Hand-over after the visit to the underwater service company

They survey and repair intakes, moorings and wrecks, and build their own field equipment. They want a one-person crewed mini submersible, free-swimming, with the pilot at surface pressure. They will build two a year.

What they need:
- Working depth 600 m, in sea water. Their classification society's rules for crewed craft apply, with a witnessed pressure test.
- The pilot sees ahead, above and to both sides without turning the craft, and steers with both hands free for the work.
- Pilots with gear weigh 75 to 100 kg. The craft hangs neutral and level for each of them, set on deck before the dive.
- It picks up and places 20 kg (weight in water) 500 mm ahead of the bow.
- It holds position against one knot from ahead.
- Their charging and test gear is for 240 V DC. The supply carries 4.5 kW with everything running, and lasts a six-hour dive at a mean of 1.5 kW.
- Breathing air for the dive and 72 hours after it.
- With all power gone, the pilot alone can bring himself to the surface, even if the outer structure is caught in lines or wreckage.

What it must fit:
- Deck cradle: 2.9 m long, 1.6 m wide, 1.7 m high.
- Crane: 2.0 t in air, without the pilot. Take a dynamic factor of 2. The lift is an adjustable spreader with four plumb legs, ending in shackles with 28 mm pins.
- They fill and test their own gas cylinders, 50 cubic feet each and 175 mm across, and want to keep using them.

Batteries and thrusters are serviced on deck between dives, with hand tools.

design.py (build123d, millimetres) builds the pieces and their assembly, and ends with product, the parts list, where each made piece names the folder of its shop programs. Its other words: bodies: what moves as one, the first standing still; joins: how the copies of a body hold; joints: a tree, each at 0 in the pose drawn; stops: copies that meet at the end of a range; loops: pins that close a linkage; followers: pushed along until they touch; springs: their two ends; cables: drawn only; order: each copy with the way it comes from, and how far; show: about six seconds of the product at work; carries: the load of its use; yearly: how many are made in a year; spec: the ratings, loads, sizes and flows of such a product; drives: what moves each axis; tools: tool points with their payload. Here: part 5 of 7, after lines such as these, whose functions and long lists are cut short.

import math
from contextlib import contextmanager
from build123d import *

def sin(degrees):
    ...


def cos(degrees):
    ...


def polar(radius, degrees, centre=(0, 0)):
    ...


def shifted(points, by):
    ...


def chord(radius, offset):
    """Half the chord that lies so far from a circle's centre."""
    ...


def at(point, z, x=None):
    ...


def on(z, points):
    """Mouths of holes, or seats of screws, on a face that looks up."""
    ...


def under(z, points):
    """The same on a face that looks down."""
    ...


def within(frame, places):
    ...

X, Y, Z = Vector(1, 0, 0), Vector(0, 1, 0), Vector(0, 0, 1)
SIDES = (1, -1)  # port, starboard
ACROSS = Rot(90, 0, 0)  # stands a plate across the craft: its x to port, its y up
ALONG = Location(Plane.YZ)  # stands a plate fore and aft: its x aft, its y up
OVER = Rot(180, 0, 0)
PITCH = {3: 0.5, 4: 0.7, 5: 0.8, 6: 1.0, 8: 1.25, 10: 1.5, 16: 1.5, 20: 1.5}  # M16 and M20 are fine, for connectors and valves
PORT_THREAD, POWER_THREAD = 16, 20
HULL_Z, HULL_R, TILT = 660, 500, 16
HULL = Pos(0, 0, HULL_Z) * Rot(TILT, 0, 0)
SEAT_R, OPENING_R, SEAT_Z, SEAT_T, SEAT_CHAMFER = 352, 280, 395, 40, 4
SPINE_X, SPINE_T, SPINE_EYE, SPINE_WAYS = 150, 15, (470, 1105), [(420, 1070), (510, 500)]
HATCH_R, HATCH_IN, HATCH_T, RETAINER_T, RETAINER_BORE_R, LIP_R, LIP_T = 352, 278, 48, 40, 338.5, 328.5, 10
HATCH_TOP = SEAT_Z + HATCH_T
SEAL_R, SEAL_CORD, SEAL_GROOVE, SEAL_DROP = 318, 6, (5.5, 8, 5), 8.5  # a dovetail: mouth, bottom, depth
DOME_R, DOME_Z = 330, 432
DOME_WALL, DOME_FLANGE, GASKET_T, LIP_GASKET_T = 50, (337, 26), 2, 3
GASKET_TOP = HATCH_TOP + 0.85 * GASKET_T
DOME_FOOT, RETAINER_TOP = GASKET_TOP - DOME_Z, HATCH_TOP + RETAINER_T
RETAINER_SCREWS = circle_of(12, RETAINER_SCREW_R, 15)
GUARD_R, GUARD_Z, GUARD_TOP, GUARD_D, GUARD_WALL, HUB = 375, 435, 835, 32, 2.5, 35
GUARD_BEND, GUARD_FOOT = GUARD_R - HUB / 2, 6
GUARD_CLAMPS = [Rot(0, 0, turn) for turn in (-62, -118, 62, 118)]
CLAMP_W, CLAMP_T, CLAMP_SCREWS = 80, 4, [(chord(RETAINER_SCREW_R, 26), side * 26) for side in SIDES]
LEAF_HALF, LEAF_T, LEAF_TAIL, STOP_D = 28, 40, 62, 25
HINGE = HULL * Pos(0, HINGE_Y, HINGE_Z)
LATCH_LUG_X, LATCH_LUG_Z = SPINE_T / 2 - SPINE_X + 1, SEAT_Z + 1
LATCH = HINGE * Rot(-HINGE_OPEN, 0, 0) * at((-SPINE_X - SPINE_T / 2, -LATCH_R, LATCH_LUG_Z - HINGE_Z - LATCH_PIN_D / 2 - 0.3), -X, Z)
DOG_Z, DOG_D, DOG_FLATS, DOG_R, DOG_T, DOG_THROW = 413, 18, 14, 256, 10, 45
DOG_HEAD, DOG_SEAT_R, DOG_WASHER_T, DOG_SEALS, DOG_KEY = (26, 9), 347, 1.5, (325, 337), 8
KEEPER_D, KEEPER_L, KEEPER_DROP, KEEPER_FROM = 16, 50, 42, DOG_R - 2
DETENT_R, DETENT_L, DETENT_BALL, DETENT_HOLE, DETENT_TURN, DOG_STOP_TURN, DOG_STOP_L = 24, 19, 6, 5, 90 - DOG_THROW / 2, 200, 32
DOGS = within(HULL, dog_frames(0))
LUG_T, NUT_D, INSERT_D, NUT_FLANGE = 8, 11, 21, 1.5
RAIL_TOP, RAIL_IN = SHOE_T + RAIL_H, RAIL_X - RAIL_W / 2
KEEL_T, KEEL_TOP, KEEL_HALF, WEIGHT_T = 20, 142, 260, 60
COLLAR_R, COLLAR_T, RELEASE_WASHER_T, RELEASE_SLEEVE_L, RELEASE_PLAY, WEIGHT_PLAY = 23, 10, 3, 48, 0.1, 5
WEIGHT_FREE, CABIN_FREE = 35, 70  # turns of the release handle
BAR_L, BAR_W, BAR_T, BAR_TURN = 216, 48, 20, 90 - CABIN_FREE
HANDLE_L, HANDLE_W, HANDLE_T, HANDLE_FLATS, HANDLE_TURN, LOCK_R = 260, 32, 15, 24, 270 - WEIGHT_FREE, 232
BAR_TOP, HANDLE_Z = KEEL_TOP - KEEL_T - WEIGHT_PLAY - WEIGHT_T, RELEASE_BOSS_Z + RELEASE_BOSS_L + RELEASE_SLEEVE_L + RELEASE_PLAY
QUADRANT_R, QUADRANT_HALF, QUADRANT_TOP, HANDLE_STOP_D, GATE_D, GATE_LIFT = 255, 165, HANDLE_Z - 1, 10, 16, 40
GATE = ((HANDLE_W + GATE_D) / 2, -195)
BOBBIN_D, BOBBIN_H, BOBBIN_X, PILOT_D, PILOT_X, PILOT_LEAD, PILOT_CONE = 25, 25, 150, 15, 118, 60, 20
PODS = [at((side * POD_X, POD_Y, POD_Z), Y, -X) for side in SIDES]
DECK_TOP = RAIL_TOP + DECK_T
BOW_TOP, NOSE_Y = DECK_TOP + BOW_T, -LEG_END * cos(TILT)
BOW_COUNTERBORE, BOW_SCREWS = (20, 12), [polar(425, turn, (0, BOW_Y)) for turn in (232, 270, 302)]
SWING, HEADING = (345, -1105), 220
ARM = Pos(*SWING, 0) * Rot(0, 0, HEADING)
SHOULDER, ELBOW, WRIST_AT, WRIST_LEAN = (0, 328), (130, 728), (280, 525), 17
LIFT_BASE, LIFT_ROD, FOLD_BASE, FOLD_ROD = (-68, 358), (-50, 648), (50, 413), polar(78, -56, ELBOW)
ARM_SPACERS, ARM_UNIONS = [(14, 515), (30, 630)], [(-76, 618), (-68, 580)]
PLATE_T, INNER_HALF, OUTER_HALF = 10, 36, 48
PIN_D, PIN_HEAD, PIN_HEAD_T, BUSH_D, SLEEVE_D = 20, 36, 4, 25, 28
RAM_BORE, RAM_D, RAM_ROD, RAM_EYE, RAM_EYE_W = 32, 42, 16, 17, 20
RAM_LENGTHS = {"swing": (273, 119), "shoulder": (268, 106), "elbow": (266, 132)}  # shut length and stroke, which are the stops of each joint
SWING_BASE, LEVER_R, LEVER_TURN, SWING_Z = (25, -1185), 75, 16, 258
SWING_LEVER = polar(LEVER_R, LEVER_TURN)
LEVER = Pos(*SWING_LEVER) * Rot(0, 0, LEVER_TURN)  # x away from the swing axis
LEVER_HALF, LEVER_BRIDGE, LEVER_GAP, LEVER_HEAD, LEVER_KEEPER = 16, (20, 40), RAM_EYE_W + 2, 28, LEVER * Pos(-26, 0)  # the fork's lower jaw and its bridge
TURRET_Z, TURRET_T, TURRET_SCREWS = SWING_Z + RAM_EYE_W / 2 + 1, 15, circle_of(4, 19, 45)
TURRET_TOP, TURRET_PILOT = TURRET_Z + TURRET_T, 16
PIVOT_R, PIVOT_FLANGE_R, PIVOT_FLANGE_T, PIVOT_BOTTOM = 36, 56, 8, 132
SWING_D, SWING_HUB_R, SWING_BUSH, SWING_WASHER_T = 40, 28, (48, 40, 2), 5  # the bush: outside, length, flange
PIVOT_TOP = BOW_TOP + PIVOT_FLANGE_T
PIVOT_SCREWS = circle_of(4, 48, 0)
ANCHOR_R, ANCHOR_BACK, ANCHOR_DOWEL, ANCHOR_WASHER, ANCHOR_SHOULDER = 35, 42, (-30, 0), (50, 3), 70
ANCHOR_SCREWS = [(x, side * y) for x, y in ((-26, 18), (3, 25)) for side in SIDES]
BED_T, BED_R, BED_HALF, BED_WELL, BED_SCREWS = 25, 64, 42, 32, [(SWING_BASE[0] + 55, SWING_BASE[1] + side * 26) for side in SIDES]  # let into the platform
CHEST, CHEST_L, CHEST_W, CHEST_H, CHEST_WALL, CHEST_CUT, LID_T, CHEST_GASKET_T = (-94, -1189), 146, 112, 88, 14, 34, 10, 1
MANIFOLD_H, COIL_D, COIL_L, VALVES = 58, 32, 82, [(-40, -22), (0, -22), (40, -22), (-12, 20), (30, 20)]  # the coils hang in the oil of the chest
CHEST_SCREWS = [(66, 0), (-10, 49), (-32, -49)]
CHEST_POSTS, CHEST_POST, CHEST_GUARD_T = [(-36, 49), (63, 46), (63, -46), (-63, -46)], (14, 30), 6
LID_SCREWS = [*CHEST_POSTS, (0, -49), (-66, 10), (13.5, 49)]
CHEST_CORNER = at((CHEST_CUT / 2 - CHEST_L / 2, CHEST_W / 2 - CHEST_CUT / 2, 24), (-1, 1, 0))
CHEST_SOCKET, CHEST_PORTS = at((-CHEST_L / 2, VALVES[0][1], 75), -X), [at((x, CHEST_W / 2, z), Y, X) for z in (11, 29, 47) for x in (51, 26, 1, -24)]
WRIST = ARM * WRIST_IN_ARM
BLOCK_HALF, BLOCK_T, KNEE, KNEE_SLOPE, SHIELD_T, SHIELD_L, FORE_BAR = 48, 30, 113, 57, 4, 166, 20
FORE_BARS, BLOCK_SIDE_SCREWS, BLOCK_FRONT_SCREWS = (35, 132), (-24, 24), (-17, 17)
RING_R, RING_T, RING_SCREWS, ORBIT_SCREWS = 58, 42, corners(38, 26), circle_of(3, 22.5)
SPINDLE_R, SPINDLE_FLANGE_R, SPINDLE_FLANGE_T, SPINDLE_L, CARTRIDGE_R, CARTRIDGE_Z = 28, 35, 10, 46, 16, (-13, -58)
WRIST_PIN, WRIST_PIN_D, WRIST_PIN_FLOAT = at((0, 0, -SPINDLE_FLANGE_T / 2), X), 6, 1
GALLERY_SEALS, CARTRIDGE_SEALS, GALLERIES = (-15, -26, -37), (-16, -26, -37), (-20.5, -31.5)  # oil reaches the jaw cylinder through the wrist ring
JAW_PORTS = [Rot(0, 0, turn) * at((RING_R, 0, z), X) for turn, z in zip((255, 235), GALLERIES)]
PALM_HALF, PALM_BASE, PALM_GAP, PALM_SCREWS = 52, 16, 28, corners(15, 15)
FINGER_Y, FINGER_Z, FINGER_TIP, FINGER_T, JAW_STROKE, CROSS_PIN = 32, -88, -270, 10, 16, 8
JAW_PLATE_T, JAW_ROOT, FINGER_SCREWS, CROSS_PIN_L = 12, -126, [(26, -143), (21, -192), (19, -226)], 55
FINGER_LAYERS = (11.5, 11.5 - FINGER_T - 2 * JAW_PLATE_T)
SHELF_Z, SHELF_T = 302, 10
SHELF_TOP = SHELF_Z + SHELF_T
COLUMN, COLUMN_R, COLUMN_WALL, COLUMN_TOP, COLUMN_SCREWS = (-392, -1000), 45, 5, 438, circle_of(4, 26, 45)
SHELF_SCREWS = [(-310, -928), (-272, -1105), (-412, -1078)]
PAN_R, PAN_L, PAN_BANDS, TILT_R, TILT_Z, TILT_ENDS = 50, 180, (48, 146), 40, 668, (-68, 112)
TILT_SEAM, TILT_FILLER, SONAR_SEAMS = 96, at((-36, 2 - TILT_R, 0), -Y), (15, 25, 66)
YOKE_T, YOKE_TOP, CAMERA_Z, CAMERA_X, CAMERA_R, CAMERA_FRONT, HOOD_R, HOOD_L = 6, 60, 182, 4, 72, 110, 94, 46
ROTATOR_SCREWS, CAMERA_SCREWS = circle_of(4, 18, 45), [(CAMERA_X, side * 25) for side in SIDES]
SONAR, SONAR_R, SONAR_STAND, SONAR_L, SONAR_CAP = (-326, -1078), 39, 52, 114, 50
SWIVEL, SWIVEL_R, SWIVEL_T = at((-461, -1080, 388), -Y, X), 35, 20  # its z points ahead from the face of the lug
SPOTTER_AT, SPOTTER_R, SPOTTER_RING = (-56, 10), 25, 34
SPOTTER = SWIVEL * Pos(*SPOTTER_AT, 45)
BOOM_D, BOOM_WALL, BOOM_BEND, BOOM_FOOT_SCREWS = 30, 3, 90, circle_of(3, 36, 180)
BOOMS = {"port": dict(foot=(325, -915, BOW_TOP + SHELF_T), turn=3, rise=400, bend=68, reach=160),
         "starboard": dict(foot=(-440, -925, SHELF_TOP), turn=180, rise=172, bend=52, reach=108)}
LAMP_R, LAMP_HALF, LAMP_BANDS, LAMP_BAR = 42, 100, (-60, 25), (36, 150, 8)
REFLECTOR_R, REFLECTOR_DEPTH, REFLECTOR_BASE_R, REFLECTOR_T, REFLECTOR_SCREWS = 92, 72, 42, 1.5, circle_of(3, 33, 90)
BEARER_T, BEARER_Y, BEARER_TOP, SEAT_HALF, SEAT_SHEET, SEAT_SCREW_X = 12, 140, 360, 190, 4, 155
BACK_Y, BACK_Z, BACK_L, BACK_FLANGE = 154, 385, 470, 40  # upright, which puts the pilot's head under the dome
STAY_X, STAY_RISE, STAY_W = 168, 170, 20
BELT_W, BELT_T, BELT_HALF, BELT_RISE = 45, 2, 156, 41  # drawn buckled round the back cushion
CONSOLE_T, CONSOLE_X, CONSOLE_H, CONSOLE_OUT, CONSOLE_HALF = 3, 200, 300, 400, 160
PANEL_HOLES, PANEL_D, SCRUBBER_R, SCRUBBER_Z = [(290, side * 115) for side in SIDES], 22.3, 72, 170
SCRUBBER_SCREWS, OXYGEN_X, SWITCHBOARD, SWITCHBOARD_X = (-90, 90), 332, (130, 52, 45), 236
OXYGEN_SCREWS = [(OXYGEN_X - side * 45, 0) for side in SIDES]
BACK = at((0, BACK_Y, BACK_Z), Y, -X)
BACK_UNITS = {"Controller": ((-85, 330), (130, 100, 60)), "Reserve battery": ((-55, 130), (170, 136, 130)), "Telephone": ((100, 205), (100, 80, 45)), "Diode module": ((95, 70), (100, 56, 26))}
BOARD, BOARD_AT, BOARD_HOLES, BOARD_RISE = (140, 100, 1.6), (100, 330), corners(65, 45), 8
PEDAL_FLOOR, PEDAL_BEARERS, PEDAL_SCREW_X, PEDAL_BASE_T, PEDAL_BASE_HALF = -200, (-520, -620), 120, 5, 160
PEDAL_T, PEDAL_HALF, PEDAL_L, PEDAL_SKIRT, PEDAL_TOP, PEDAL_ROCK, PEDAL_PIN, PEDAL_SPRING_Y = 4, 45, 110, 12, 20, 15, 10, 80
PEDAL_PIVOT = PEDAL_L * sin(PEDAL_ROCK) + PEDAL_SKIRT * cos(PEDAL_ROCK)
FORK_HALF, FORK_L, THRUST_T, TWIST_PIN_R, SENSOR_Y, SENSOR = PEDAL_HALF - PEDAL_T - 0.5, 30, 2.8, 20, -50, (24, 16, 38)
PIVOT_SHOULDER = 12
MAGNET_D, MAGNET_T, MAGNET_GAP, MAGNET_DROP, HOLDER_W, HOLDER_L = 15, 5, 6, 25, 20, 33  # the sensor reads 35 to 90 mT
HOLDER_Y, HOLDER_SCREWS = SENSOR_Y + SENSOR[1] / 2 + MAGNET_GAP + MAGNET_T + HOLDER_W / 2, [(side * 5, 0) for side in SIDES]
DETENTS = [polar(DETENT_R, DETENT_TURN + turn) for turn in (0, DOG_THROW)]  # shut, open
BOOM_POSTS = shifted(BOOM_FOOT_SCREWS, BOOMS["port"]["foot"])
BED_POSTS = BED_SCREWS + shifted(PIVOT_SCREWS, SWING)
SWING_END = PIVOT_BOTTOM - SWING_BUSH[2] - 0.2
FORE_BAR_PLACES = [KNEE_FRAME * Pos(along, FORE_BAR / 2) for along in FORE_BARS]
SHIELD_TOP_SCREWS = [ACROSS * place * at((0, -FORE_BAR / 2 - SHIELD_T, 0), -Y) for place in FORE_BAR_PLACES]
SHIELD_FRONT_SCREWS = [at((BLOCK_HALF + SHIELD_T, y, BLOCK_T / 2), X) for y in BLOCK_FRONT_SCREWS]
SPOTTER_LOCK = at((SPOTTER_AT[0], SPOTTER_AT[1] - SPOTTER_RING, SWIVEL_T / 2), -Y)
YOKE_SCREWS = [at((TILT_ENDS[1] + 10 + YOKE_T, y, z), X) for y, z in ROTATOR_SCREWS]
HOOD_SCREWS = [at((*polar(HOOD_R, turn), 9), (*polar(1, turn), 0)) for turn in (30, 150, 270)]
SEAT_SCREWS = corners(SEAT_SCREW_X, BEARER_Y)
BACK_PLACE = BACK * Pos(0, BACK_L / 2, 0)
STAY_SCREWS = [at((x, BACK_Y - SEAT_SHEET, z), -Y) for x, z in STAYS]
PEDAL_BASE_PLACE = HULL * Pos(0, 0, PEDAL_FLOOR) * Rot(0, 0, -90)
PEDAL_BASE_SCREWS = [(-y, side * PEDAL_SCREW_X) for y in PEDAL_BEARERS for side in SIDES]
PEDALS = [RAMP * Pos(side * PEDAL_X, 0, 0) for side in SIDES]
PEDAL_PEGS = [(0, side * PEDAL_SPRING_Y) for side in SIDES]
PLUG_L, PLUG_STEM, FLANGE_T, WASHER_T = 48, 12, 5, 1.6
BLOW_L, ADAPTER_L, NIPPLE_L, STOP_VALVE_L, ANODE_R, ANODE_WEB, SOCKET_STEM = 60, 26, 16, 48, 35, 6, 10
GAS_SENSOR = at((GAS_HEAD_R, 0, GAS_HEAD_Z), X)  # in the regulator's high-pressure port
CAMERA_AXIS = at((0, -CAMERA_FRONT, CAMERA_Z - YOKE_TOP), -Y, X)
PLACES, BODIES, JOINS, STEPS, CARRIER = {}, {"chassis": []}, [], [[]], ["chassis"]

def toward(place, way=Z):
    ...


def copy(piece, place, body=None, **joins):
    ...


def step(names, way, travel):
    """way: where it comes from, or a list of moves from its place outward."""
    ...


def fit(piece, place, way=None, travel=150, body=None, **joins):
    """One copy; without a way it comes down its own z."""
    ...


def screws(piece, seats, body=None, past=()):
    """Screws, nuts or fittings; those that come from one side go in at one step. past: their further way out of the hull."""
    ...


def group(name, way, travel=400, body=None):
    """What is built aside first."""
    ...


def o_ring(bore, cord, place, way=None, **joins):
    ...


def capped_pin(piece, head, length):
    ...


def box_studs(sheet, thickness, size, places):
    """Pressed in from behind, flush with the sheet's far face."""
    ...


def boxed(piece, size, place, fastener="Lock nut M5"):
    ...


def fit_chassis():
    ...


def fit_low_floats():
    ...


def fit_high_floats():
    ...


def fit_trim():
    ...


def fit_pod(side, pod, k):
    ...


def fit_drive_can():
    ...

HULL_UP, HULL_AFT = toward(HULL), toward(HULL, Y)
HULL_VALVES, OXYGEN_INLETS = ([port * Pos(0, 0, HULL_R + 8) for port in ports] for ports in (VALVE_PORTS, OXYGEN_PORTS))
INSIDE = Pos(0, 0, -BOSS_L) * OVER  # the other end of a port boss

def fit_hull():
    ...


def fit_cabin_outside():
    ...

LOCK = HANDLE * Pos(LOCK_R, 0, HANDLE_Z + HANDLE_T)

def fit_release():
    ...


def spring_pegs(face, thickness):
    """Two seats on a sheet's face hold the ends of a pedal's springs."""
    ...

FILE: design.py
def fit_pedals():
    with group("pedals", [HULL_UP * 10, HULL_AFT * 680, HULL_UP * 900]):
        base = fit("Pedal base", PEDAL_BASE_PLACE)
        for name, place in zip(("left pedal", "right pedal"), PEDALS):
            up, pedal, fork = toward(place), place * Pos(0, 0, PEDAL_PIVOT), "pedal swivel" if name == "right pedal" else None
            spring_pegs(place, PEDAL_BASE_T)
            box_studs(base, PEDAL_BASE_T, SENSOR, [place * Pos(0, SENSOR_Y, 0)])
            boxed("Pedal sensor", SENSOR, place * Pos(0, SENSOR_Y, 0))
            if fork:
                fit("Dowel 6x12", place * Pos(0, TWIST_PIN_R, -PEDAL_BASE_T), press=base)
            fit("Thrust washer", place)
            fit("Pedal fork", place, body=fork)
            screws("Shoulder screw" if fork else "Cap screw M8x25", [place * Pos(0, 0, PIVOT_SHOULDER - PEDAL_BASE_T if fork else THRUST_T + PEDAL_T)])
            fit("Washer M8", place * Pos(0, 0, -PEDAL_BASE_T) * OVER, travel=25)
            screws("Lock nut M8", [place * Pos(0, 0, -PEDAL_BASE_T - WASHER_T) * OVER])
            step([copy("Pedal spring", seat) for seat in within(place, on(0, PEDAL_PEGS))], up, 80)
            with group(name, up, 100, name):
                fit("Pedal", pedal)
                spring_pegs(pedal * Pos(0, 0, PEDAL_TOP - PEDAL_T) * OVER, PEDAL_T)
                hang = pedal * Pos(0, HOLDER_Y, PEDAL_TOP - PEDAL_T)
                holder = fit("Magnet holder", hang, -up, 60)
                screws("Button screw M4x12", within(hang, on(PEDAL_T, HOLDER_SCREWS)))
                fit("Pedal magnet", hang * at((0, -HOLDER_W / 2, -MAGNET_DROP), -Y), travel=15, glue=holder)
            head = pedal * at((0, 0, 0), -X if fork else X, Y) * Pos(0, 0, PEDAL_HALF)
            fit("Pedal pin", head, body=name)
            fit("E-clip", head * Pos(0, 0, -2 * PEDAL_HALF - 1.25), toward(head, -Y), 20, name)
    screws("Cap screw M6x16", within(PEDAL_BASE_PLACE, on(PEDAL_BASE_T, PEDAL_BASE_SCREWS)), past=[HULL_AFT * 570, HULL_UP * 900])


CONSOLES = [Pos(0, 0, BEARER_TOP) * Rot(0, 0, 90 - 90 * side) for side in SIDES]
PANEL_TOP = CONSOLE_H + CONSOLE_T


def fit_cabin_inside():
    fit_pedals()
    for piece, boss in zip(("Hull valve", "Hull valve", "Depth gauge", "Oxygen valve", "Oxygen valve"), HULL_VALVES + OXYGEN_INLETS):
        screws(piece, [boss * INSIDE], past=[toward(boss) * -(HULL_R - 90), HULL_UP * 1000])
    for side, console, (board, *controls) in zip(SIDES, CONSOLES, (("Breaker panel", "Main switch", "Display"), ("Cabin monitor", "Joystick", "Stop button"))):
        with group(f"console {side}", [Z * 20 - Y * 10, X * (-side * 268) + Y * 4, HULL_UP * 1000]):
            sheet, place = fit("Console", console), console * Pos(SWITCHBOARD_X, 0, PANEL_TOP) * Rot(0, 0, 90)
            box_studs(sheet, CONSOLE_T, SWITCHBOARD, [place])
            boxed(board, SWITCHBOARD, place)
            fit("Oxygen panel", console * Pos(OXYGEN_X, 0, PANEL_TOP))
            screws("Cap screw M6x12", within(console, under(CONSOLE_H, OXYGEN_SCREWS)))
            for piece, hole in zip(controls, PANEL_HOLES):
                fit(piece, console * Pos(*hole, PANEL_TOP))
                screws("Panel nut", [console * Pos(*hole, CONSOLE_H) * OVER])
            fit("Scrubber", console * Pos(CONSOLE_X + CONSOLE_T, 0, SCRUBBER_Z), side * X, 250)
            screws("Button screw M8x16", [console * at((CONSOLE_X, y, SCRUBBER_Z), -X) for y in SCRUBBER_SCREWS])
    pan_z = BEARER_TOP + CONSOLE_T
    pan = fit("Seat pan", Pos(0, 0, pan_z), [Z * 150 - Y * 10, HULL_AFT * 35, HULL_UP * 1000])
    screws("Cap screw M6x20", on(pan_z + SEAT_SHEET, SEAT_SCREWS), past=[HULL_UP * 1000])
    with group("seat back", [Y * -180, HULL_UP * 1000]):
        back = fit("Seat back", BACK_PLACE)
        front = -toward(BACK)
        for hole in shifted(BOARD_HOLES, BOARD_AT):
            fit("Standoff", BACK * Pos(*hole, -SEAT_SHEET), front, 30, press=back)
        fit("Interface board", BACK * Pos(*BOARD_AT, BOARD_RISE))
        screws("Cap screw M3x8", within(BACK, on(BOARD_RISE + BOARD[2], shifted(BOARD_HOLES, BOARD_AT))))
        for piece, (place, size) in BACK_UNITS.items():
            box_studs(back, SEAT_SHEET, size, [BACK * Pos(*place, 0)])
            boxed(piece, size, BACK * Pos(*place, 0))
        fit("Back cushion", BACK * Pos(0, 260, -SEAT_SHEET) * OVER, glue=back)
    step([copy("Harness belt", at((0, BACK_Y - SEAT_SHEET, HULL_Z + end * STAY_RISE), -Y, X)) for end in SIDES], [Y * -180, HULL_UP * 1000], 0)
    screws("Cap screw M6x20", [seat * Pos(0, 0, BELT_T) for seat in STAY_SCREWS], past=[Y * -120, HULL_UP * 1000])
    fit("Seat cushion", Pos(0, -28, pan_z + SEAT_SHEET), [Z * 30, HULL_UP * 1000], glue=pan)


DOG_NAMES = ("port dog", "starboard dog")
BALL_Z = chord(HATCH_IN, abs(DETENTS[0][0]) + DETENT_HOLE / 2) - chord(DETENT_BALL / 2, DETENT_HOLE / 2)  # the centre of a ball that lies in its hole


def fit_dog(name, dog, ring):
    with group(f"{name} shaft", toward(dog), 160, name):
        fit("Dog shaft", dog)
        fit("Dog washer", dog * Pos(0, 0, DOG_SEAT_R), -toward(dog), 100)
        for z in DOG_SEALS[::-1]:
            o_ring(14.5, 2, dog * Pos(0, 0, z), -toward(dog))
    fit(f"Dowel 6x{DOG_STOP_L}", dog * Pos(*polar(DETENT_R, DOG_STOP_TURN), DOG_R), -toward(dog), 50, press=ring)
    CARRIER.append(name)
    fit("Dog spacer", dog * Pos(0, 0, DOG_R + DOG_T), -toward(dog), 40)
    fit("Dog", dog * Pos(0, 0, DOG_R), -toward(dog), 40)
    fit("Pin cap", dog * Pos(0, 0, DOG_R) * OVER, travel=20)
    screws("Button screw M8x16", [dog * Pos(0, 0, DOG_R - PIN_HEAD_T) * OVER])
    ball = dog * Pos(*DETENTS[0], BALL_Z)
    step([copy("Detent", ball * Pos(0, 0, 1)), copy("Detent ball", ball, f"{name} ball")], -toward(dog), 40)
    CARRIER.pop()


def fit_hatch():
    for dog in DOGS:
        fit(f"Dowel {KEEPER_D}x{KEEPER_L}", dog * Pos(0, -KEEPER_DROP, KEEPER_FROM), [toward(dog) * -60, HULL_UP * 200], press="Hatch seat-1")
    with group("hatch ring", HULL_UP, body="hatch"):
        ring = fit("Hatch ring", HULL * Pos(0, 0, SEAT_Z))
        fit("Hinge leaf", HINGE, HULL_AFT, weld=ring)
        fit("Latch lug", HULL * Pos(0, 0, LATCH_LUG_Z), HULL_AFT, weld=ring)
        o_ring(2 * SEAL_R - SEAL_CORD, SEAL_CORD, HULL * Pos(0, 0, SEAT_Z + SEAL_GROOVE[2] / 2), -HULL_UP, snap=ring)  # 50 Shore
        for piece, side in zip(("Port hatch spring", "Starboard hatch spring"), SIDES):
            fit(piece, HINGE, side * X)
            fit("Spring arbor", HINGE * at((side * (LEAF_HALF + 0.1), 0, 0), side * X))
    capped_pin("Hinge pin", HINGE * at((SPINE_X + SPINE_T / 2, 0, 0), X), 2 * SPINE_X + SPINE_T)
    step([copy("Hatch latch", LATCH), copy("Latch bolt", LATCH, "latch bolt")], -X, 60)
    CARRIER.append("hatch")
    for name, dog in zip(DOG_NAMES, DOGS):
        fit_dog(name, dog, ring)
    fit("Dome gasket", HULL * Pos(0, 0, HATCH_TOP))
    fit("Dome", HULL * Pos(0, 0, DOME_Z))
    fit("Retainer gasket", HULL * Pos(0, 0, GASKET_TOP + DOME_FLANGE[1]), travel=350)
    fit("Dome retainer", HULL * Pos(0, 0, HATCH_TOP), travel=350)
    screws("Cap screw M6x55", within(HULL, on(RETAINER_TOP, RETAINER_SCREWS)))
    with group("guard", HULL_UP):
        rail = fit("Guard ring", HULL * Pos(0, 0, GUARD_Z))
        legs = [fit("Guard leg", HULL * Rot(0, 0, turn) * Pos(-GUARD_R, 0, GUARD_Z + GUARD_FOOT), weld=rail) for turn in range(45, 360, 90)]
        fit("Guard hub", HULL * Pos(0, 0, GUARD_TOP) * Rot(0, 0, 45), weld=legs)
        for clamp in GUARD_CLAMPS:
            fit("Guard clamp", HULL * Pos(0, 0, RETAINER_TOP) * clamp, travel=40, weld=rail)
        screws("Beacon", [HULL * Pos(0, 0, GUARD_TOP + HUB / 2)])
    screws("Button screw M6x16", [HULL * clamp * seat for clamp in GUARD_CLAMPS for seat in on(RETAINER_TOP + CLAMP_T, CLAMP_SCREWS)])
    CARRIER.pop()


def arm_point(point, y=0):
    return (ARM * Pos(point[0], y, point[1])).position


ARM_AHEAD, ARM_SIDE, WRIST_UP = toward(ARM, X), toward(ARM, Y), toward(WRIST)
# Each cylinder: the links that it joins, its two pins, their axis, and the side its ports face
RAMS = {"swing": ("chassis", "turret", Vector(*SWING_BASE, SWING_Z), (ARM * Pos(*SWING_LEVER, SWING_Z)).position, Z, 1),
        "shoulder": ("turret", "upper arm", arm_point(LIFT_BASE), arm_point(LIFT_ROD), ARM_SIDE, -1),
        "elbow": ("upper arm", "forearm", arm_point(FOLD_BASE), arm_point(FOLD_ROD), ARM_SIDE, 1)}


def ram_place(joint):
    _, _, base, end, axis, ports = RAMS[joint]
    return at(base, end - base, axis.cross(end - base) * ports)

def fit_ram(joint, way):
    place, length = ram_place(joint), (RAMS[joint][3] - RAMS[joint][2]).length
    step([copy(f"{joint.title()} ram barrel", place, f"{joint} barrel"), copy(f"{joint.title()} ram rod", place * Pos(0, 0, length), f"{joint} rod")], way, 200)


def ram_pin(kind, point, way, body):
    half = {"Long": OUTER_HALF, "Short": INNER_HALF}[kind]
    CARRIER.append(body)
    step([copy(f"{kind} sleeve", at(arm_point(point, side * (RAM_EYE_W / 2 + 0.1)), side * ARM_SIDE)) for side in SIDES], way, 120)
    capped_pin(f"{kind} pin", at(arm_point(point, half), ARM_SIDE), 2 * half)
    CARRIER.pop()


def fit_turret():
    pivot, anchor = Pos(*SWING, 0), Pos(*SWING_BASE, BOW_TOP)
    step([copy("Bed spacer", place) for place in on(DECK_TOP, BED_POSTS)], Z, 80)
    with group("arm bed", Z):
        bed = fit("Arm bed", Pos(0, 0, BOW_TOP - BED_T))
        fit("Dowel 12x32", anchor * Pos(*ANCHOR_DOWEL, -18), travel=40, press=bed)
    screws("Countersunk screw M8x80", on(BOW_TOP, BED_SCREWS))
    with group("swing bearing", Z):
        housing = fit("Swing housing", pivot)
        for seat in (Pos(0, 0, PIVOT_TOP), Pos(0, 0, PIVOT_BOTTOM) * OVER):
            fit("Swing bush", pivot * seat, travel=50, press=housing)
        fit("Swing shaft", ARM, body="turret")
        fit("Swing washer", pivot * Pos(0, 0, SWING_END) * OVER, body="turret")
        screws("Cap screw M8x20", [pivot * Pos(0, 0, SWING_END - SWING_WASHER_T) * OVER], "turret")
    screws("Button screw M8x90", within(pivot, on(PIVOT_TOP, PIVOT_SCREWS)))
    with group("turret", Z, body="turret"):
        plate = fit("Turret plate", ARM * Pos(0, 0, TURRET_Z))
        for side in SIDES:
            fit("Turret cheek", ARM * Pos(0, side * (OUTER_HALF - PLATE_T / 2), 0) * ACROSS, Z, weld=plate)
        bridge = fit("Lever bridge", ARM * LEVER * Pos(0, sum(LEVER_BRIDGE) / 2, TURRET_Z - LEVER_GAP), -Z, weld=plate)
        fit("Lever jaw", ARM * LEVER * Pos(0, 0, TURRET_Z - LEVER_GAP - PLATE_T), -Z, weld=bridge)
        fit_ram("swing", -toward(ram_place("swing")))
        fit("Lever pin", ARM * Pos(*SWING_LEVER, TURRET_TOP - PIN_HEAD_T), travel=60)
        fit("Pin cap", ARM * LEVER_KEEPER * Pos(0, 0, TURRET_TOP), travel=20)
        screws("Button screw M8x16", [ARM * LEVER_KEEPER * Pos(0, 0, TURRET_TOP + PIN_HEAD_T)])
        CARRIER.append("chassis")
        fit("Swing anchor", anchor, -X)
        fit("Anchor screw", anchor * OVER, travel=110)
        fit("Anchor washer", anchor * Pos(0, 0, 2 * INNER_HALF), travel=30)
        screws("Anchor nut", [anchor * Pos(0, 0, 2 * INNER_HALF + ANCHOR_WASHER[1])])
        CARRIER.pop()
    screws("Countersunk screw M8x30", within(ARM, on(TURRET_TOP, TURRET_SCREWS)), "turret")
    screws("Cap screw M8x35", within(anchor, under(-BED_T, ANCHOR_SCREWS)), past=[Z * -60])


ARM_UNION_SEATS = {side: [at(arm_point(point, side * INNER_HALF), side * ARM_SIDE) for point in ARM_UNIONS] for side in SIDES}


def fit_upper_arm():
    with group("upper arm", Z, body="upper arm"):
        for side in SIDES:
            plate = fit("Upper arm plate", ARM * Pos(0, side * (INNER_HALF - PLATE_T / 2), 0) * ACROSS, side * ARM_SIDE)
            for point in (SHOULDER, ELBOW):
                fit("Arm bush", at(arm_point(point, side * INNER_HALF), side * ARM_SIDE), press=plate)
            if side > 0:
                step([copy("Arm spacer", at(arm_point(point), ARM_SIDE)) for point in ARM_SPACERS], -ARM_SIDE, 60)
            step([copy("Pin cap", at(arm_point(point, side * INNER_HALF), side * ARM_SIDE)) for point in ARM_SPACERS], side * ARM_SIDE, 20)
            screws("Button screw M8x25", [at(arm_point(point, side * (INNER_HALF + PIN_HEAD_T)), side * ARM_SIDE) for point in ARM_SPACERS])
            screws("Hose union", ARM_UNION_SEATS[side])
        fit_ram("shoulder", -ARM_AHEAD)
        ram_pin("Short", LIFT_ROD, -ARM_AHEAD, "upper arm")
        fit_ram("elbow", ARM_AHEAD)
        ram_pin("Short", FOLD_BASE, ARM_AHEAD, "upper arm")
    CARRIER.append("turret")
    capped_pin("Long pin", at(arm_point(SHOULDER, OUTER_HALF), ARM_SIDE), 2 * OUTER_HALF)
    CARRIER.pop()
    ram_pin("Long", LIFT_BASE, -ARM_AHEAD, "turret")


def fit_hand():
    with group("jaw cylinder", -WRIST_UP, 100):
        step([copy("Jaw cylinder", WRIST), copy("Jaw rod", WRIST, "jaw rod")], -WRIST_UP, 0)
        for z in CARTRIDGE_SEALS[::-1]:
            o_ring(29.5, 1.5, WRIST * Pos(0, 0, z))
    fit("Palm", WRIST, -WRIST_UP)
    screws("Button screw M5x25", within(WRIST, under(-SPINDLE_L - PALM_BASE, PALM_SCREWS)))
    for name, turn in (("port finger", 0), ("starboard finger", 180)):
        hand = WRIST * Rot(0, 0, turn)
        near, far = FINGER_LAYERS[0] + FINGER_T / 2, FINGER_LAYERS[1] - FINGER_T / 2
        with group(name, toward(hand, Y), 150, name):
            fit("Finger", hand * Pos(FINGER_LAYERS[1], 0, 0) * ALONG)
            for k in range(2):
                fit("Jaw plate", hand * Pos(far + FINGER_T + k * JAW_PLATE_T, 0, 0) * ALONG)
            fit("Finger", hand * Pos(FINGER_LAYERS[0], 0, 0) * ALONG)
            fit("Jaw plate", hand * Pos(near, 0, 0) * ALONG)
            faces = [[hand * at((x, *point), way) for point in FINGER_SCREWS] for x, way in ((near + JAW_PLATE_T, X), (far, -X))]
            heads, nuts = faces[::-1] if turn else faces
            screws("Washer M8", heads)
            screws("Button screw M8x70", [seat * Pos(0, 0, WASHER_T) for seat in heads])
            screws("Lock nut M8", nuts)
        capped_pin("Short pin", hand * at((-INNER_HALF, FINGER_Y, FINGER_Z), -X), 2 * INNER_HALF)
    fit("Cross pin", WRIST * at((-CROSS_PIN_L / 2, 0, FINGER_Z + JAW_STROKE / 2), X), body="jaw rod", press="Jaw rod-1")


def fit_forearm():
    with group("forearm", ARM_AHEAD, body="forearm"):
        fit("Wrist block", WRIST)
        step([copy("Wrist motor", WRIST * Pos(0, 0, BLOCK_T)), copy("Wrist motor shaft", WRIST * Pos(0, 0, BLOCK_T), "hand")], WRIST_UP, 80)
        screws("Cap screw M6x30", within(WRIST, under(7, ORBIT_SCREWS)))
        with group("wrist spindle", -WRIST_UP, 80, "hand"):
            fit("Wrist spindle", WRIST)
            for z in GALLERY_SEALS:
                o_ring(52.5, 2, WRIST * Pos(0, 0, z), -WRIST_UP)
        fit("Dowel 6x60", WRIST * WRIST_PIN * Pos(0, 0, -30), travel=80, body="hand", press="Wrist spindle-1")
        fit("Wrist ring", WRIST, -WRIST_UP)
        screws("Cap screw M6x40", within(WRIST, on(BLOCK_T, RING_SCREWS)))
        screws("Hose nipple", within(WRIST, JAW_PORTS))
        CARRIER.append("hand")
        fit_hand()
        CARRIER.pop()
        for side in SIDES:
            fit("Forearm plate", WRIST * Pos(0, side * (OUTER_HALF - PLATE_T / 2), 0) * ACROSS, side * ARM_SIDE)
            if side > 0:
                step([copy("Forearm bar", WRIST * ACROSS * place) for place in FORE_BAR_PLACES], -ARM_SIDE, 90)
            points = [(x, BLOCK_T / 2) for x in BLOCK_SIDE_SCREWS] + [tuple(place.position)[:2] for place in FORE_BAR_PLACES]
            screws("Button screw M8x20", [WRIST * at((x, side * OUTER_HALF, z), side * Y) for x, z in points])
    CARRIER.append("forearm")
    capped_pin("Long pin", at(arm_point(ELBOW, OUTER_HALF), ARM_SIDE), 2 * OUTER_HALF)
    ram_pin("Long", FOLD_ROD, toward(WRIST, Vector(cos(33), 0, sin(33))), "forearm")
    fit("Forearm shield", WRIST, toward(WRIST, X))
    screws("Button screw M8x16", within(WRIST, SHIELD_TOP_SCREWS + SHIELD_FRONT_SCREWS))
    CARRIER.pop()


GASKET_FITTED = 0.85 * CHEST_GASKET_T
CHEST_PLACE = Pos(*CHEST, DECK_TOP + LID_T + GASKET_FITTED)
MANIFOLD = CHEST_PLACE * Pos(0, 0, CHEST_H + GASKET_FITTED)


def fit_valve_chest():
    with group("valve chest", Z):
        fit("Valve chest", CHEST_PLACE)
        fit("Chest gasket", CHEST_PLACE * Pos(0, 0, CHEST_H))
        fit("Valve stack", MANIFOLD)
        screws("Cap screw M6x70", within(MANIFOLD, on(MANIFOLD_H, LID_SCREWS[len(CHEST_POSTS):])))
        step([copy("Chest post", place) for place in within(MANIFOLD, on(MANIFOLD_H, CHEST_POSTS))], Z, 40)
        fit("Chest guard", MANIFOLD * Pos(0, 0, MANIFOLD_H + CHEST_POST[1]))
        screws("Cap screw M6x110", within(MANIFOLD, on(MANIFOLD_H + CHEST_POST[1] + CHEST_GUARD_T, CHEST_POSTS)))
        screws("Connector", [CHEST_PLACE * CHEST_SOCKET])
        fit("Chest gasket", CHEST_PLACE * Pos(0, 0, -CHEST_GASKET_T), -Z)
        fit("Chest lid", Pos(*CHEST, DECK_TOP), -Z)
        screws("Countersunk screw M6x20", under(DECK_TOP, shifted(LID_SCREWS, CHEST)))
        screws("Compensator", [MANIFOLD * CHEST_CORNER])
        screws("Hose adapter", within(MANIFOLD, CHEST_PORTS))
    screws("Countersunk screw M6x35", under(RAIL_TOP, shifted(CHEST_SCREWS, CHEST)))


def boom_end(foot, turn, rise, bend, reach):
    return Pos(foot) * Rot(0, 0, turn) * Pos(BOOM_BEND * (1 - cos(bend)), 0, rise + BOOM_BEND * sin(bend)) * Rot(0, bend, 0) * Pos(0, 0, reach)


LAMPS = {name: boom_end(**sizes) * Pos(0, 0, LAMP_BAR[2] + LAMP_R) * Rot(0, 0, 90 - 90 * side) * ACROSS for (name, sizes), side in zip(BOOMS.items(), SIDES)}


def weld_boom(name, base):
    sizes = BOOMS[name]
    tube_copy = fit(f"{name.title()} boom", Pos(sizes["foot"]) * Rot(0, 0, sizes["turn"]), weld=base)
    return fit("Lamp bar", boom_end(**sizes), weld=tube_copy)


def fit_lamp(name, bar):
    lamp = LAMPS[name]
    body, _ = step([copy("Lamp", lamp), copy("Lamp glass", lamp * Pos(0, 0, LAMP_HALF))], toward(lamp), 250)
    for z in LAMP_BANDS:
        fit("Lamp band", lamp * Pos(0, 0, z), toward(lamp) * z, 80, clamp=[body, bar])
    fit("Reflector", lamp * Pos(0, 0, LAMP_HALF))
    screws("Button screw M4x8", within(lamp, on(LAMP_HALF + REFLECTOR_T, REFLECTOR_SCREWS)))


TILT_AT = Pos(*COLUMN, TILT_Z)
CAMERA = TILT_AT * Pos(CAMERA_X, 0, YOKE_TOP)


def fit_bow_gear():
    step([copy("Shelf spacer", place) for place in on(DECK_TOP, SHELF_SCREWS)] + [copy("Boom spacer", place) for place in on(DECK_TOP, BOOM_POSTS)], Z, 100)
    with group("camera column", Z):
        shelf = fit("Shelf", Pos(0, 0, SHELF_Z))
        column = fit("Column", Pos(*COLUMN, SHELF_TOP), weld=shelf)
        fit("Column cap", Pos(*COLUMN, COLUMN_TOP - SHELF_T), weld=column)
        bar = weld_boom("starboard", shelf)
        fit("Spotter lug", SWIVEL, Z, weld=shelf)
        with group("pan and tilt", Z):
            base = step([copy("Pan base", Pos(*COLUMN, COLUMN_TOP)), copy("Pan head", TILT_AT, "pan head"), copy("Tilt shaft", TILT_AT * at((TILT_ENDS[1] + 10, 0, 0), X, Y), "camera")], Z, 0)[0]
            screws("Button screw M8x16", [TILT_AT * TILT_FILLER], "pan head")  # plugs the oil filler, with thread sealant
            for z in PAN_BANDS[::-1]:
                fit("Column band", Pos(*COLUMN, COLUMN_TOP + z), -Z, 200, clamp=base)
        screws("Cap screw M6x20", under(COLUMN_TOP - SHELF_T, shifted(COLUMN_SCREWS, COLUMN)))
        fit("Sonar stand", Pos(*SONAR, SHELF_TOP))
        step([copy("Sonar", Pos(*SONAR, SHELF_TOP + SONAR_STAND)), copy("Sonar head", Pos(*SONAR, SHELF_TOP + SONAR_STAND + SONAR_L))], -Y, 150)
        screws("Cap screw M8x75", under(SHELF_Z, [SONAR]))
        fit("Clamp lever", SWIVEL * Pos(0, 0, -SHELF_T) * OVER, -X + Z / 2)
        with group("spotter", -Y):
            fit("Spotter bracket", SWIVEL)
            step([copy("Spotter", SPOTTER), copy("Spotter lens", SPOTTER)], -Y, 120)
            screws("Set screw M6x10", [SWIVEL * SPOTTER_LOCK * Pos(0, 0, 10 + SPOTTER_R - SPOTTER_RING)])
        screws("Button screw M8x45", [SWIVEL * Pos(0, 0, SWIVEL_T)])
    screws("Cap screw M8x160", on(SHELF_TOP, SHELF_SCREWS))
    fit_lamp("starboard", bar)
    with group("camera", X, 200, "camera"):
        fit("Camera yoke", TILT_AT)
        step([copy("Camera", CAMERA), copy("Camera bezel", CAMERA * CAMERA_AXIS), copy("Camera lens", CAMERA * CAMERA_AXIS)], Z, 100)
        screws("Cap screw M8x20", within(TILT_AT, under(YOKE_TOP - YOKE_T, CAMERA_SCREWS)))
        hood = CAMERA * CAMERA_AXIS * Pos(0, 0, -18)
        fit("Camera hood", hood)
        screws("Set screw M6x20", [hood * seat * Pos(0, 0, CAMERA_R + 20 - HOOD_R) for seat in HOOD_SCREWS])
    screws("Button screw M6x12", within(TILT_AT, YOKE_SCREWS), "camera")
    with group("port lamp", Z):
        fit_lamp("port", weld_boom("port", fit("Boom foot", Pos(BOOMS["port"]["foot"]) * Pos(0, 0, -SHELF_T))))
    screws("Cap screw M8x90", on(BOW_TOP + SHELF_T, BOOM_POSTS))


fit_chassis()
fit_low_floats()
for number, (pod_side, pod_place) in enumerate(zip(SIDES, PODS), 1):
    fit_pod(pod_side, pod_place, number)
fit_drive_can()
fit_high_floats()
fit("Platform", Pos(0, 0, DECK_TOP))
screws("Washer M8", on(BOW_TOP - BOW_COUNTERBORE[1], BOW_SCREWS))
screws("Cap screw M8x70", on(BOW_TOP - BOW_COUNTERBORE[1] + WASHER_T, BOW_SCREWS))
fit_valve_chest()
fit_turret()
fit_upper_arm()
fit_forearm()
fit_bow_gear()
fit_trim()
with group("cabin", Z, 1000, "cabin"):
    fit_hull()
    fit_cabin_outside()
CARRIER.append("cabin")
fit_release()
fit_cabin_inside()
fit_hatch()


# Screws without a lock nut are set with medium thread locker, which also keeps the sea out of threads in aluminium, and dowels with retaining compound
STEEL, STAINLESS, ALLOY, SHEET, BRONZE = "structural steel S355", "stainless steel 316", "aluminium 6061-T6", "aluminium 5052-H32", "phosphor bronze"
SILVER, BLACK, ANODISED, BRIGHT = "#d3d5d6 paint", "#17181b paint", "#1b1c20 anodised aluminium", "stainless steel"
MADE = [
    (STEEL, SILVER, "Upper shell, Lower shell, Leg tube, Leg ring, Hatch seat, Nose, Hull foot, Spine, Plug bar, Seat bearer, Back stay, Quadrant, Pedal bearer"),
    (ALLOY, SILVER, "Pod tube, Pod stop, Pod lid, Pod flange, Tray bearer, Tray runner"),
    (SHEET, SILVER, "Pod nose"),
    (STEEL, BLACK, "Tank lug, Cover lug, Port wing, Starboard wing, Drop weight, Trim plate"),
    (ALLOY, BLACK, "Gas clamp, Rail, Fore saddle, Aft saddle, Keel, Aft deck, Bow deck, Lifting lug"),
    (ALLOY, "#c4c8cb anodised aluminium", "Hatch ring, Hinge leaf, Latch lug"),
    (STAINLESS, BRIGHT, "Seat facing, Port boss, Penetrator seat, Penetrator plate, Hinge stop, Guard ring, Guard leg, Guard hub, Guard clamp, Pin cap, Dog shaft, Release cap, "
                        "Release boss, Release handle, Pod yoke, Motor shaft, Swing shaft, Swing washer, Pedal pin, Wrist spindle, Pilot pin"),
    (STAINLESS, "chrome", "Hinge pin, Release shaft, Release bar, Lever pin, Long pin, Short pin"),
    (STAINLESS, BLACK, "Turret plate, Turret cheek, Lever bridge, Lever jaw"),
    (ALLOY, "#3f7fae anodised aluminium", "Dome retainer"),
    (ALLOY, ANODISED, "Can tube, Can cap, Motor housing, Motor cone, Motor cap, Nozzle spider, Thruster cradle, Thruster clamp, Swing housing, Swing anchor, Upper arm plate, Arm spacer, Forearm plate, Forearm bar, "
                      "Wrist block, Palm, Finger, Jaw plate, Chest post, Chest guard, Valve chest, Chest lid, Arm bed, Bed spacer, Shelf spacer, Boom spacer, Sonar stand, Magnet holder, Spring seat, Socket bar, Pedal"),
    (ALLOY, "#6f8794 anodised aluminium", "Spotter bracket"),
    (ALLOY, BLACK, "Shelf, Spotter lug, Column, Column cap, Boom foot, Lamp bar"),
    ("aluminium 6061-T4", BLACK, "Port boom, Starboard boom, Bumper"),
    (SHEET, ANODISED, "Can foot, Drive rack, Forearm shield, Camera yoke, Seat pan, Seat back, Console, Pedal base, Pedal fork"),
    (ALLOY, "aluminium", "Battery tray"),
    (SHEET, "aluminium", "Battery strap"),
    (SHEET, "white paint", "Reflector"),
    (BRONZE, "bronze", "Dog, Release washer, Release sleeve, Keel post, Swing bush, Arm bush"),
    ("acetal (POM)", "black plastic", "Long sleeve, Short sleeve"),
    ("brass C360", "brass", "Wrist ring"),
    ("HDPE", "#1d1e21 plastic", "Skid"),
    ("ABS", "#1d1e21 plastic", "Port tank, Starboard tank, Port tank lid, Starboard tank lid"),
    ("ABS", "#2b2f33 plastic", "Bow cover"),
    ("acetal (POM)", "#66717d plastic", "Camera hood"),
    ("acetal (POM)", "white plastic", "Thrust washer, Spring arbor, Dog washer, Dog spacer"),
    ("HDPE", "#77848f plastic", "Nozzle"),
    ("aluminium A356", BLACK, "Propeller"),
    ("foam", "#17181b plastic", "Bow float, Chin float, Bilge float, Quarter float, Keel float, Tail float, Rail float, Cover core"),  # rigid syntactic foam for 1000 m, 350 kg/m3
    ("foam", "#1d1e21 plastic", "Platform"),  # the same foam
    ("foam", "#17181b plastic", "Flank float, Stern float, Cabin float, Cabin float cap"),  # the same, sheathed in glass fibre under a gel coat
    ("foam", "#2c2f33 rubber", "Battery pad, Battery liner"),  # closed-cell neoprene sponge
    ("acrylic", "clear", "Dome"),
    ("rubber CR", "black rubber", "Dome gasket, Retainer gasket"),  # the dome gasket is cloth-reinforced sheet
    ("rubber NBR", "black rubber", "Chest gasket"),
    ("stainless steel 304", BRIGHT, "Pedal spring"),
    ("FR4", "green", "Interface board"),
]


def male(d, pitch, start, end):
    return {"male": True, "d": d, "pitch": pitch, "from": [0, 0, start], "to": [0, 0, end]}


def female(size, mouths, depth, pitch=None):
    return [{"male": False, "d": size, "pitch": pitch or PITCH[size], "from": mouth.position, "to": (mouth * Pos(0, 0, -depth)).position} for mouth in mouths]


def bought(name, finish, grams, material=None, threads=None):
    return {"bought": name, "finish": finish, "grams": grams, **({"material": material} if material else {}), **({"threads": threads} if threads else {})}


PORT, TANK_PORT, PANEL = [male(PORT_THREAD, 1.5, 0, -PLUG_STEM)], [male(PORT_THREAD, 1.5, 0, -14)], [male(22, 1.5, 0, -16)]
MOTOR = "frameless brushless motor 80 x 60, 240 V 0.75 kW 6 N m, with Hall sensors"
RAM = "double-acting hydraulic cylinder 32/16, {} shut, {} stroke, 140 bar, with bronze-bushed eyes and pilot-operated check valves"
ORBITAL, JAW_RAM = "hydraulic orbital motor OMM 32, 40 N m, with side ports and a cross slot 6 x 7 in its shaft", "double-acting hydraulic cartridge cylinder 25/12 x 16, 140 bar, for a 32 mm cavity"
PAN_TILT, COMPENSATOR = "subsea pan and tilt unit 24 V 30 W, worm geared servo motors, 14 N m, 350 by 180 degrees, with a camera socket on its head", "spring-loaded rolling diaphragm compensator 54 mm"
CAMERA_UNIT, LAMP_UNIT = "subsea HD video camera 24 V 12 W with scaling lasers", "subsea HMI arc lamp 240 V 200 W with ballast"
PLUNGER, SPRING_LATCH = "spring-loaded index plunger M16 with an 8 mm pin", "spring latch M16 with a bevelled 8 mm bolt"
DETENT = "ball spring plunger M10 x 19, 60 to 100 N, with thread lock"
SONAR_UNIT, SPOTTER_UNIT, COMPASS_UNIT = "scanning imaging sonar 24 V 5 W", "subsea colour camera 12 V 3 W", "subsea fluxgate compass 24 V 1 W"
BOUGHT = {
    "Stator": bought(MOTOR, "copper", 1350), "Rotor": bought(MOTOR, "steel", 550),
    "Diaphragm": bought(COMPENSATOR, "black rubber", 20, "rubber NBR"), "Diaphragm spring": bought(COMPENSATOR, BRIGHT, 12, STAINLESS),
    "Shaft seal": bought("spring-loaded shaft seal 15 x 26 x 7", "black rubber", 5, "rubber FKM"),
    **{f"{joint.title()} ram barrel": bought(RAM.format(*lengths), ANODISED, 750, ALLOY) for joint, lengths in RAM_LENGTHS.items()},
    **{f"{joint.title()} ram rod": bought(RAM.format(*lengths), "chrome", 520, STAINLESS) for joint, lengths in RAM_LENGTHS.items()},
    "Wrist motor": bought(ORBITAL, BLACK, 1870, STEEL, female(6, under(0, ORBIT_SCREWS), 12)), "Wrist motor shaft": bought(ORBITAL, "steel", 130, STEEL),
    "Jaw cylinder": bought(JAW_RAM, BRIGHT, 140, STAINLESS), "Jaw rod": bought(JAW_RAM, "chrome", 90, STAINLESS),
    "Valve stack": bought("manifold with five proportional 4/3 cartridge valves, closed centre, 1.5 l/min flow regulators, 140 bar port reliefs, ten coils 24 V 6 W", ANODISED, 5400, ALLOY,
                          female(10, CHEST_PORTS, PLUG_STEM + 2) + female(PORT_THREAD, [CHEST_CORNER], PLUG_STEM + 2)),
    "Compensator": bought("oil compensator 0.2 l", "#4f7396 anodised aluminium", 550, ALLOY, PORT),
    "Power pack": bought("subsea hydraulic power pack 240 V 0.75 kW with starter, compensated reservoir and relief valve, 100 bar 4 l/min", ANODISED, 11000),
    "Pan base": bought(PAN_TILT, ANODISED, 2400, ALLOY, female(6, under(0, COLUMN_SCREWS), 14)), "Pan head": bought(PAN_TILT, ANODISED, 2200, ALLOY, female(8, [TILT_FILLER], 18)),
    "Tilt shaft": bought(PAN_TILT, BRIGHT, 400, STAINLESS, female(6, on(0, ROTATOR_SCREWS), 9)),
    "Camera": bought(CAMERA_UNIT, ANODISED, 4200, ALLOY, female(8, under(0, shifted(CAMERA_SCREWS, (-CAMERA_X, 0))), 16)),
    "Camera bezel": bought(CAMERA_UNIT, "copper", 250, ALLOY), "Camera lens": bought(CAMERA_UNIT, "#2a2430 glass", 300),
    "Spotter": bought(SPOTTER_UNIT, "#3d434a anodised aluminium", 400, ALLOY), "Spotter lens": bought(SPOTTER_UNIT, "#4a342c glass", 30),
    "Sonar": bought(SONAR_UNIT, "#dcd8d0 paint", 1200, ALLOY, female(8, [OVER], 18)), "Sonar head": bought(SONAR_UNIT, "#ee4a1c plastic", 300),
    "Lamp": bought(LAMP_UNIT, ANODISED, 1900, ALLOY, female(4, on(LAMP_HALF, REFLECTOR_SCREWS), 10)), "Lamp glass": bought(LAMP_UNIT, "#f1f0ea enamel", 120),
    "Lamp band": bought("worm-drive hose clip 80-100 x 14", BRIGHT, 35, STAINLESS), "Column band": bought("worm-drive hose clip 90-110 x 14", BRIGHT, 38, STAINLESS),
    "Beacon": bought("xenon recovery strobe with its own cell", BRIGHT, 320, STAINLESS, [male(10, 1.5, 0, -14)]),
    "Connector": bought("wet-mate bulkhead connector M16 with keyed plug, 300 V 25 A", "black rubber", 90, STAINLESS, PORT),
    "Power connector": bought("wet-mate bulkhead connector M20 with keyed plug and signal pins, 300 V 60 A", "black rubber", 150, STAINLESS, [male(POWER_THREAD, 1.5, 0, -PLUG_STEM)]),
    "Breakaway socket": bought("wet-mate socket M16 with ring contacts, side lead and no locking sleeve, 300 V 25 A", "black rubber", 110, STAINLESS, [male(PORT_THREAD, 1.5, 0, -SOCKET_STEM)]),
    "Breakaway plug": bought("wet-mate pull-away plug M16 with ring contacts, which mates at any turn and parts at 60 N, 300 V 25 A", "black rubber", 130, STAINLESS, PORT),
    "Bobbin": bought("rubber bobbin mount 25 x 25, M8 stud and thread, 15 N/mm in shear", "black rubber", 35, None, [male(8, 1.25, 0, -16), *female(8, [Pos(0, 0, BOBBIN_H)], 10)]),
    "Potted insert": bought("knurled insert M8 for potting in epoxy, 16 x 38", BRIGHT, 45, STAINLESS, female(8, [Pos(0, 0, NUT_FLANGE)], 26)),
    "Post shim": bought("laminated peel shim 9 x 36 x 3, in layers of 0.05", BRIGHT, 23, STAINLESS),
    "Check valve": bought("oxygen check valve M16 with a side hose port and a 0.3 mm restrictor, 300 bar", BRIGHT, 110, STAINLESS, PORT),
    "Oxygen valve": bought("hull stop valve M16 with a side hose port, cleaned for oxygen, 300 bar", BRIGHT, 170, STAINLESS, PORT),
    "Depth gauge": bought("Bourdon depth gauge 63 mm, 0 to 800 m, on a hull stop valve M16", BRIGHT, 330, STAINLESS, PORT),
    "Depth sensor": bought("subsea pressure transducer M16, 100 bar, 24 V, 4 to 20 mA", BRIGHT, 110, STAINLESS, PORT),
    "Port screen": bought("mushroom inlet screen M16", BRIGHT, 80, STAINLESS, PORT),
    "Purge plug": bought("screw plug M16 with O-ring, taken out to purge the pod while it charges", BRIGHT, 50, STAINLESS, PORT),
    "Tank plug": bought("screw plug M16 with O-ring", BRIGHT, 50, STAINLESS, PORT),
    "Hose union": bought("hose coupling on an M10 stud, ports at its sides", BRIGHT, 35, STAINLESS, [male(10, 1.5, 0, 1 - PLATE_T)]),
    "Hull valve": bought("hull stop valve M16, 100 bar", BRIGHT, 130, STAINLESS, PORT),
    "Cabin vent": bought("non-return valve M16 under a mushroom cap, 100 bar, opens outward only, at 10 mbar", BRIGHT, 70, STAINLESS, PORT),
    "Vent valve": bought("ballast vent valve, normally shut, solenoid 24 V 8 W", ANODISED, 210, None, TANK_PORT),
    "Compass": bought(COMPASS_UNIT, "#eceee8 plastic", 300, None, TANK_PORT), "Compass cap": bought(COMPASS_UNIT, "brass", 120, "brass C360"),
    "Pinger": bought("37 kHz locator pinger with its own cell", ANODISED, 190, None, TANK_PORT),
    "Blow valve": bought("ballast blow valve, normally shut, 20 bar over ambient, 0.8 mm orifice, solenoid 24 V 8 W", ANODISED, 210, None, TANK_PORT),
    "Port insert": bought("sealed rivet nut M16 x 1.5", BRIGHT, 18, STAINLESS, female(PORT_THREAD, [Pos(0, 0, NUT_FLANGE)], 14)),
    "Relief valve": bought("subsea pressure relief valve M16, opens outward at 0.3 bar", BRIGHT, 70, STAINLESS, PORT),
    "Anode": bought("zinc disc anode 70 mm", "zinc", 480, "zinc"),
    "Hose adapter": bought("hose adapter M10", BRIGHT, 25, STAINLESS, [male(10, 1.5, 0, -PLUG_STEM)]), "Hose nipple": bought("hose nipple M5, 200 bar", BRIGHT, 5, STAINLESS, [male(5, 0.8, 0, -7)]),
    "Antenna": bought("pressure-proof helical VHF stub antenna, 160 long", "#c9d6dc plastic", 70, None, TANK_PORT), "Transducer": bought("27 kHz telephone transducer", "black rubber", 240, None, TANK_PORT),
    "Oxygen cylinder": bought("oxygen cylinder 50 cubic feet, 207 bar, with valve and bursting disc", "#2f7d4a paint", 11500, ALLOY),
    "Air cylinder": bought("air cylinder 50 cubic feet, 207 bar, with valve and depth-compensated regulator", BLACK, 11300, ALLOY, female(10, [GAS_SENSOR], PLUG_STEM + 1)),
    "Air sensor": bought("subsea pressure transducer M10, 250 bar, 24 V, 4 to 20 mA", BRIGHT, 60, STAINLESS, [male(10, 1.5, 0, -PLUG_STEM)]),
    **{f"{name} hatch spring": bought(f"torsion spring 12.7 x 78 of Beta-C titanium (1240 MPa), 7 coils, {hand} hand, 145 N m and 820 MPa at 110 degrees", "#a9abad steel", 1100) for name, hand in (("Port", "right"), ("Starboard", "left"))},
    "Lifting sling": bought("flat polyester webbing sling 3 t, 100 wide, folded", "#d6d39a fabric", 600, "fabric"), "Sling pocket": bought("elastic webbing stowage strap 38 wide", "#c3cbbb fabric", 25, "fabric"),
    "Battery": bought("sealed lead-acid battery 12 V 50 Ah", "#2c2f33 plastic", 17000),
    "Pod breaker": bought("sealed contactor 250 V 80 A, coil 24 V 4 W, with sealed 50 A fuse", "#8a8d90 plastic", 520),
    "Recombiner": bought("palladium hydrogen recombiner with flame screen, 10 l/h", BRIGHT, 220),
    "Motor drive": bought("brushless motor drive 240 V, 5 A, 10 A peak, CAN bus", ANODISED, 350),
    "Fuse block": bought("DC distribution block 250 V 63 A, a house bar and a drive bar, nine fused ways, three of them switched over CAN bus, with insulation monitor", "#8a8d90 plastic", 260),
    "Drive contactor": bought("sealed contactor 250 V 60 A, coil 24 V 4 W", "#8a8d90 plastic", 190),
    "Converter 24 V": bought("DC converter 240 V to 24 V 500 W with a 15 A output fuse", ANODISED, 280), "Converter 12 V": bought("DC converter 240 V to 12 V 500 W with a 5 A output fuse", ANODISED, 280),
    "Controller": bought("programmable controller 24 V 10 W with compass and depth inputs, PWM outputs and video recorder", "#b8bcc0 plastic", 700),
    "Reserve battery": bought("NiMH reserve battery 24 V 20 Ah, 10 A fuse, with charger", "#2c2f33 plastic", 7200),
    "Diode module": bought("priority changeover module 24 V 20 A, two switched ideal diodes, second input on only while the first is under 22 V, with an alarm contact", "#8a8d90 plastic", 160),
    "Breaker panel": bought("switch panel 24 V with six 4 A toggle circuit breakers and a sprung, fused blow and vent switch", "black plastic", 380),
    "Cabin monitor": bought("oxygen, carbon dioxide and cabin pressure monitor with its own cells, 200 h", "#e0b020 plastic", 350),
    "Telephone": bought("underwater telephone 27 kHz and VHF radio, 24 V 15 W", "#3a3d42 plastic", 450),
    "Scrubber": bought("carbon dioxide scrubber, 36 h of soda lime, fan 24 V 3 W, with mask port", "#e4e6e3 plastic", 5200, None, female(8, [at((0, y, 0), -X) for y in SCRUBBER_SCREWS], 14)),
    "Oxygen panel": bought("bellows oxygen controller with 207 bar regulator, orifice, bypass valve, contents gauge and delivery gauge", BRIGHT, 1900, None, female(6, under(0, shifted(OXYGEN_SCREWS, (-OXYGEN_X, 0))), 12)),
    "Stop button": bought("emergency stop switch 22 mm, 24 V 3 A", "red plastic", 60, None, PANEL), "Main switch": bought("main switch 22 mm with circuit breaker, 24 V 10 A", "black plastic", 90, None, PANEL),
    "Joystick": bought("arm joystick with five proportional axes, 24 V", "black plastic", 260, None, PANEL), "Display": bought("pilot's display 24 V 6 W with oxygen and pressure sensors", "black plastic", 420, None, PANEL),
    "Pedal sensor": bought("three-axis Hall position sensor 5 V", "black plastic", 20),
    "Harness belt": bought("webbing harness belt 45 wide, 5 kN, with quick-release buckle and steel end plates", "#3a3d42 fabric", 250, "fabric"),
    "Seat cushion": bought("vinyl-covered cushion 280 x 270", "#23272e fabric", 350, "foam"), "Back cushion": bought("vinyl-covered cushion 310 x 400", "#23272e fabric", 480, "foam"),
    "Rivet nut": bought("closed-end rivet nut M8", BRIGHT, 9, STAINLESS, female(8, [Pos(0, 0, NUT_FLANGE)], 19)),
    "Panel nut": bought("panel nut M22 x 1.5", "black plastic", 4, None, female(22, [Pos(0, 0, 5)], 5, 1.5)),
    "Shoulder screw": bought("ISO 7379 shoulder screw 10 x 12, M8", BRIGHT, 22, STAINLESS, [male(8, 1.25, -PIVOT_SHOULDER, -PIVOT_SHOULDER - 13)]),
    "Anchor screw": bought("ISO 7379 shoulder screw 20 x 70, M16", BRIGHT, 280, STAINLESS, [male(16, 2, -ANCHOR_SHOULDER, -ANCHOR_SHOULDER - 22)]),
    "Anchor washer": bought("ISO 7093 washer M16, 17 x 50 x 3", BRIGHT, 41, STAINLESS), "Anchor nut": {"bought": "ISO4032 M16", "material": STAINLESS, "finish": BRIGHT},
    "Clamp lever": bought("ratchet clamping lever M8, 85 long", BRIGHT, 90, STAINLESS, female(8, [OVER], 18)),
    "Release screw": bought("ISO 12474 cap screw M16 x 1.5 x 35, A4-80", BRIGHT, 88, STAINLESS, [male(16, 1.5, 0, -35)]),
    "Cross pin": bought("ISO 8734 hardened dowel pin 8 x 55", BRIGHT, 22, "stainless steel 420"),
    "Float washer": bought("ISO 7094 washer M8, 9 x 28 x 3", BRIGHT, 13, STAINLESS),
    "Hub washer": bought("ISO 7094 washer M6, 6.6 x 22 x 2", BRIGHT, 5, STAINLESS),
    "Plunger": bought(PLUNGER, BRIGHT, 60, STAINLESS, [male(PORT_THREAD, 1.5, 0, 1 - HANDLE_T)]), "Plunger pin": bought(PLUNGER, "red plastic", 30),
    "Gate pin": bought("ball-lock pin 10 x 12 with a button head", "red plastic", 70),
    "Wave washer": bought("bearing preload wave washer 22 x 27.4 x 0.3, free height 3, 40 N at 1.5", "steel", 1, "spring steel"),
    "Shaft circlip": bought("DIN 471 circlip 15 x 1", "blackened steel", 1, "spring steel") | {"flexible": True}, "Bore circlip": bought("DIN 472 circlip 32 x 1.2", "blackened steel", 2, "spring steel") | {"flexible": True},
    "Hatch latch": bought(SPRING_LATCH, BRIGHT, 60, STAINLESS, [male(PORT_THREAD, 1.5, 0, 1 - HANDLE_T)]), "Latch bolt": bought(SPRING_LATCH, "black plastic", 30),
    "Detent": bought(DETENT, BRIGHT, 7, STAINLESS, [male(10, 1.5, 0, -DETENT_L)]), "Detent ball": bought(DETENT, BRIGHT, 1, "stainless steel 420"),
    "E-clip": {"bought": "DIN6799 8"}, "Standoff": {"bought": "STANDOFF M3x12"}, "Pedal magnet": {"bought": f"MAGNET {MAGNET_D}x{MAGNET_T}"},
}

STANDARDS = {"Cap screw": "ISO4762", "Button screw": "ISO7380", "Countersunk screw": "ISO10642", "Set screw": "ISO4026", "Lock nut": "ISO7040", "Dowel": "ISO2338", "Washer": "ISO7089", "Stud": "STUD", "Tie rod": "ROD"}
PIECES = {name: {"folder": name.lower().replace(" ", "_"), "material": material, "finish": finish} for material, finish, names in MADE for name in names.split(", ")} | BOUGHT
for piece in PLACES.keys() - PIECES.keys():
    kind, _, size = piece.rpartition(" ")
    PIECES[piece] = ({"bought": f"ORING {size}", "material": "rubber NBR"} if kind == "O-ring" else {"bought": f"BEARING {kind.split()[1]}"} if kind.startswith("Bearing")
                     else {"bought": f"{STANDARDS[kind]} {size}", "material": STAINLESS, "finish": BRIGHT})


def hinge(name, carrier, body, point, axis, span=None, **words):
    return {"name": name, "type": "hinge", "on": carrier, "moves": body, "at": point, "axis": axis, **({"range": span} if span else {}), **words}


def slide(name, carrier, body, point, axis, span, **words):
    return {"name": name, "type": "slide", "on": carrier, "moves": body, "at": point, "axis": axis, "range": span, **words}


def spot(frame, *point):
    return (frame * Pos(*point)).position


JOINTS = [
    # The release bar under the keel posts holds the cabin down; once it is turned clear of them, buoyancy lifts the cabin off
    slide("cabin lift", "chassis", "cabin", (0, 0, KEEL_TOP), Z, [0, 1000], comes_out=True, holds_by="load", after={"lock pin": 9, "gate pin": GATE_LIFT, "release": CABIN_FREE}),
    hinge("release", "cabin", "release", (0, 0, HANDLE_Z), Z, [0, CABIN_FREE], holds_by=["O-ring 25x3-1", "Release boss-1"], after={"lock pin": 9, "gate pin": GATE_LIFT}),
    slide("lock pin", "release", "lock pin", LOCK.position, Z, [0, 9], holds_by=["Plunger-1", "Plunger pin-1"]),
    slide("gate pin", "cabin", "gate pin", (*GATE, QUADRANT_TOP), Z, [0, GATE_LIFT], comes_out=True),
    slide("weight drop", "chassis", "drop weight", (0, 0, BAR_TOP), -Z, [-WEIGHT_PLAY, WEIGHT_T + BAR_T], comes_out=True, after={"lock pin": 9, "release": WEIGHT_FREE}),
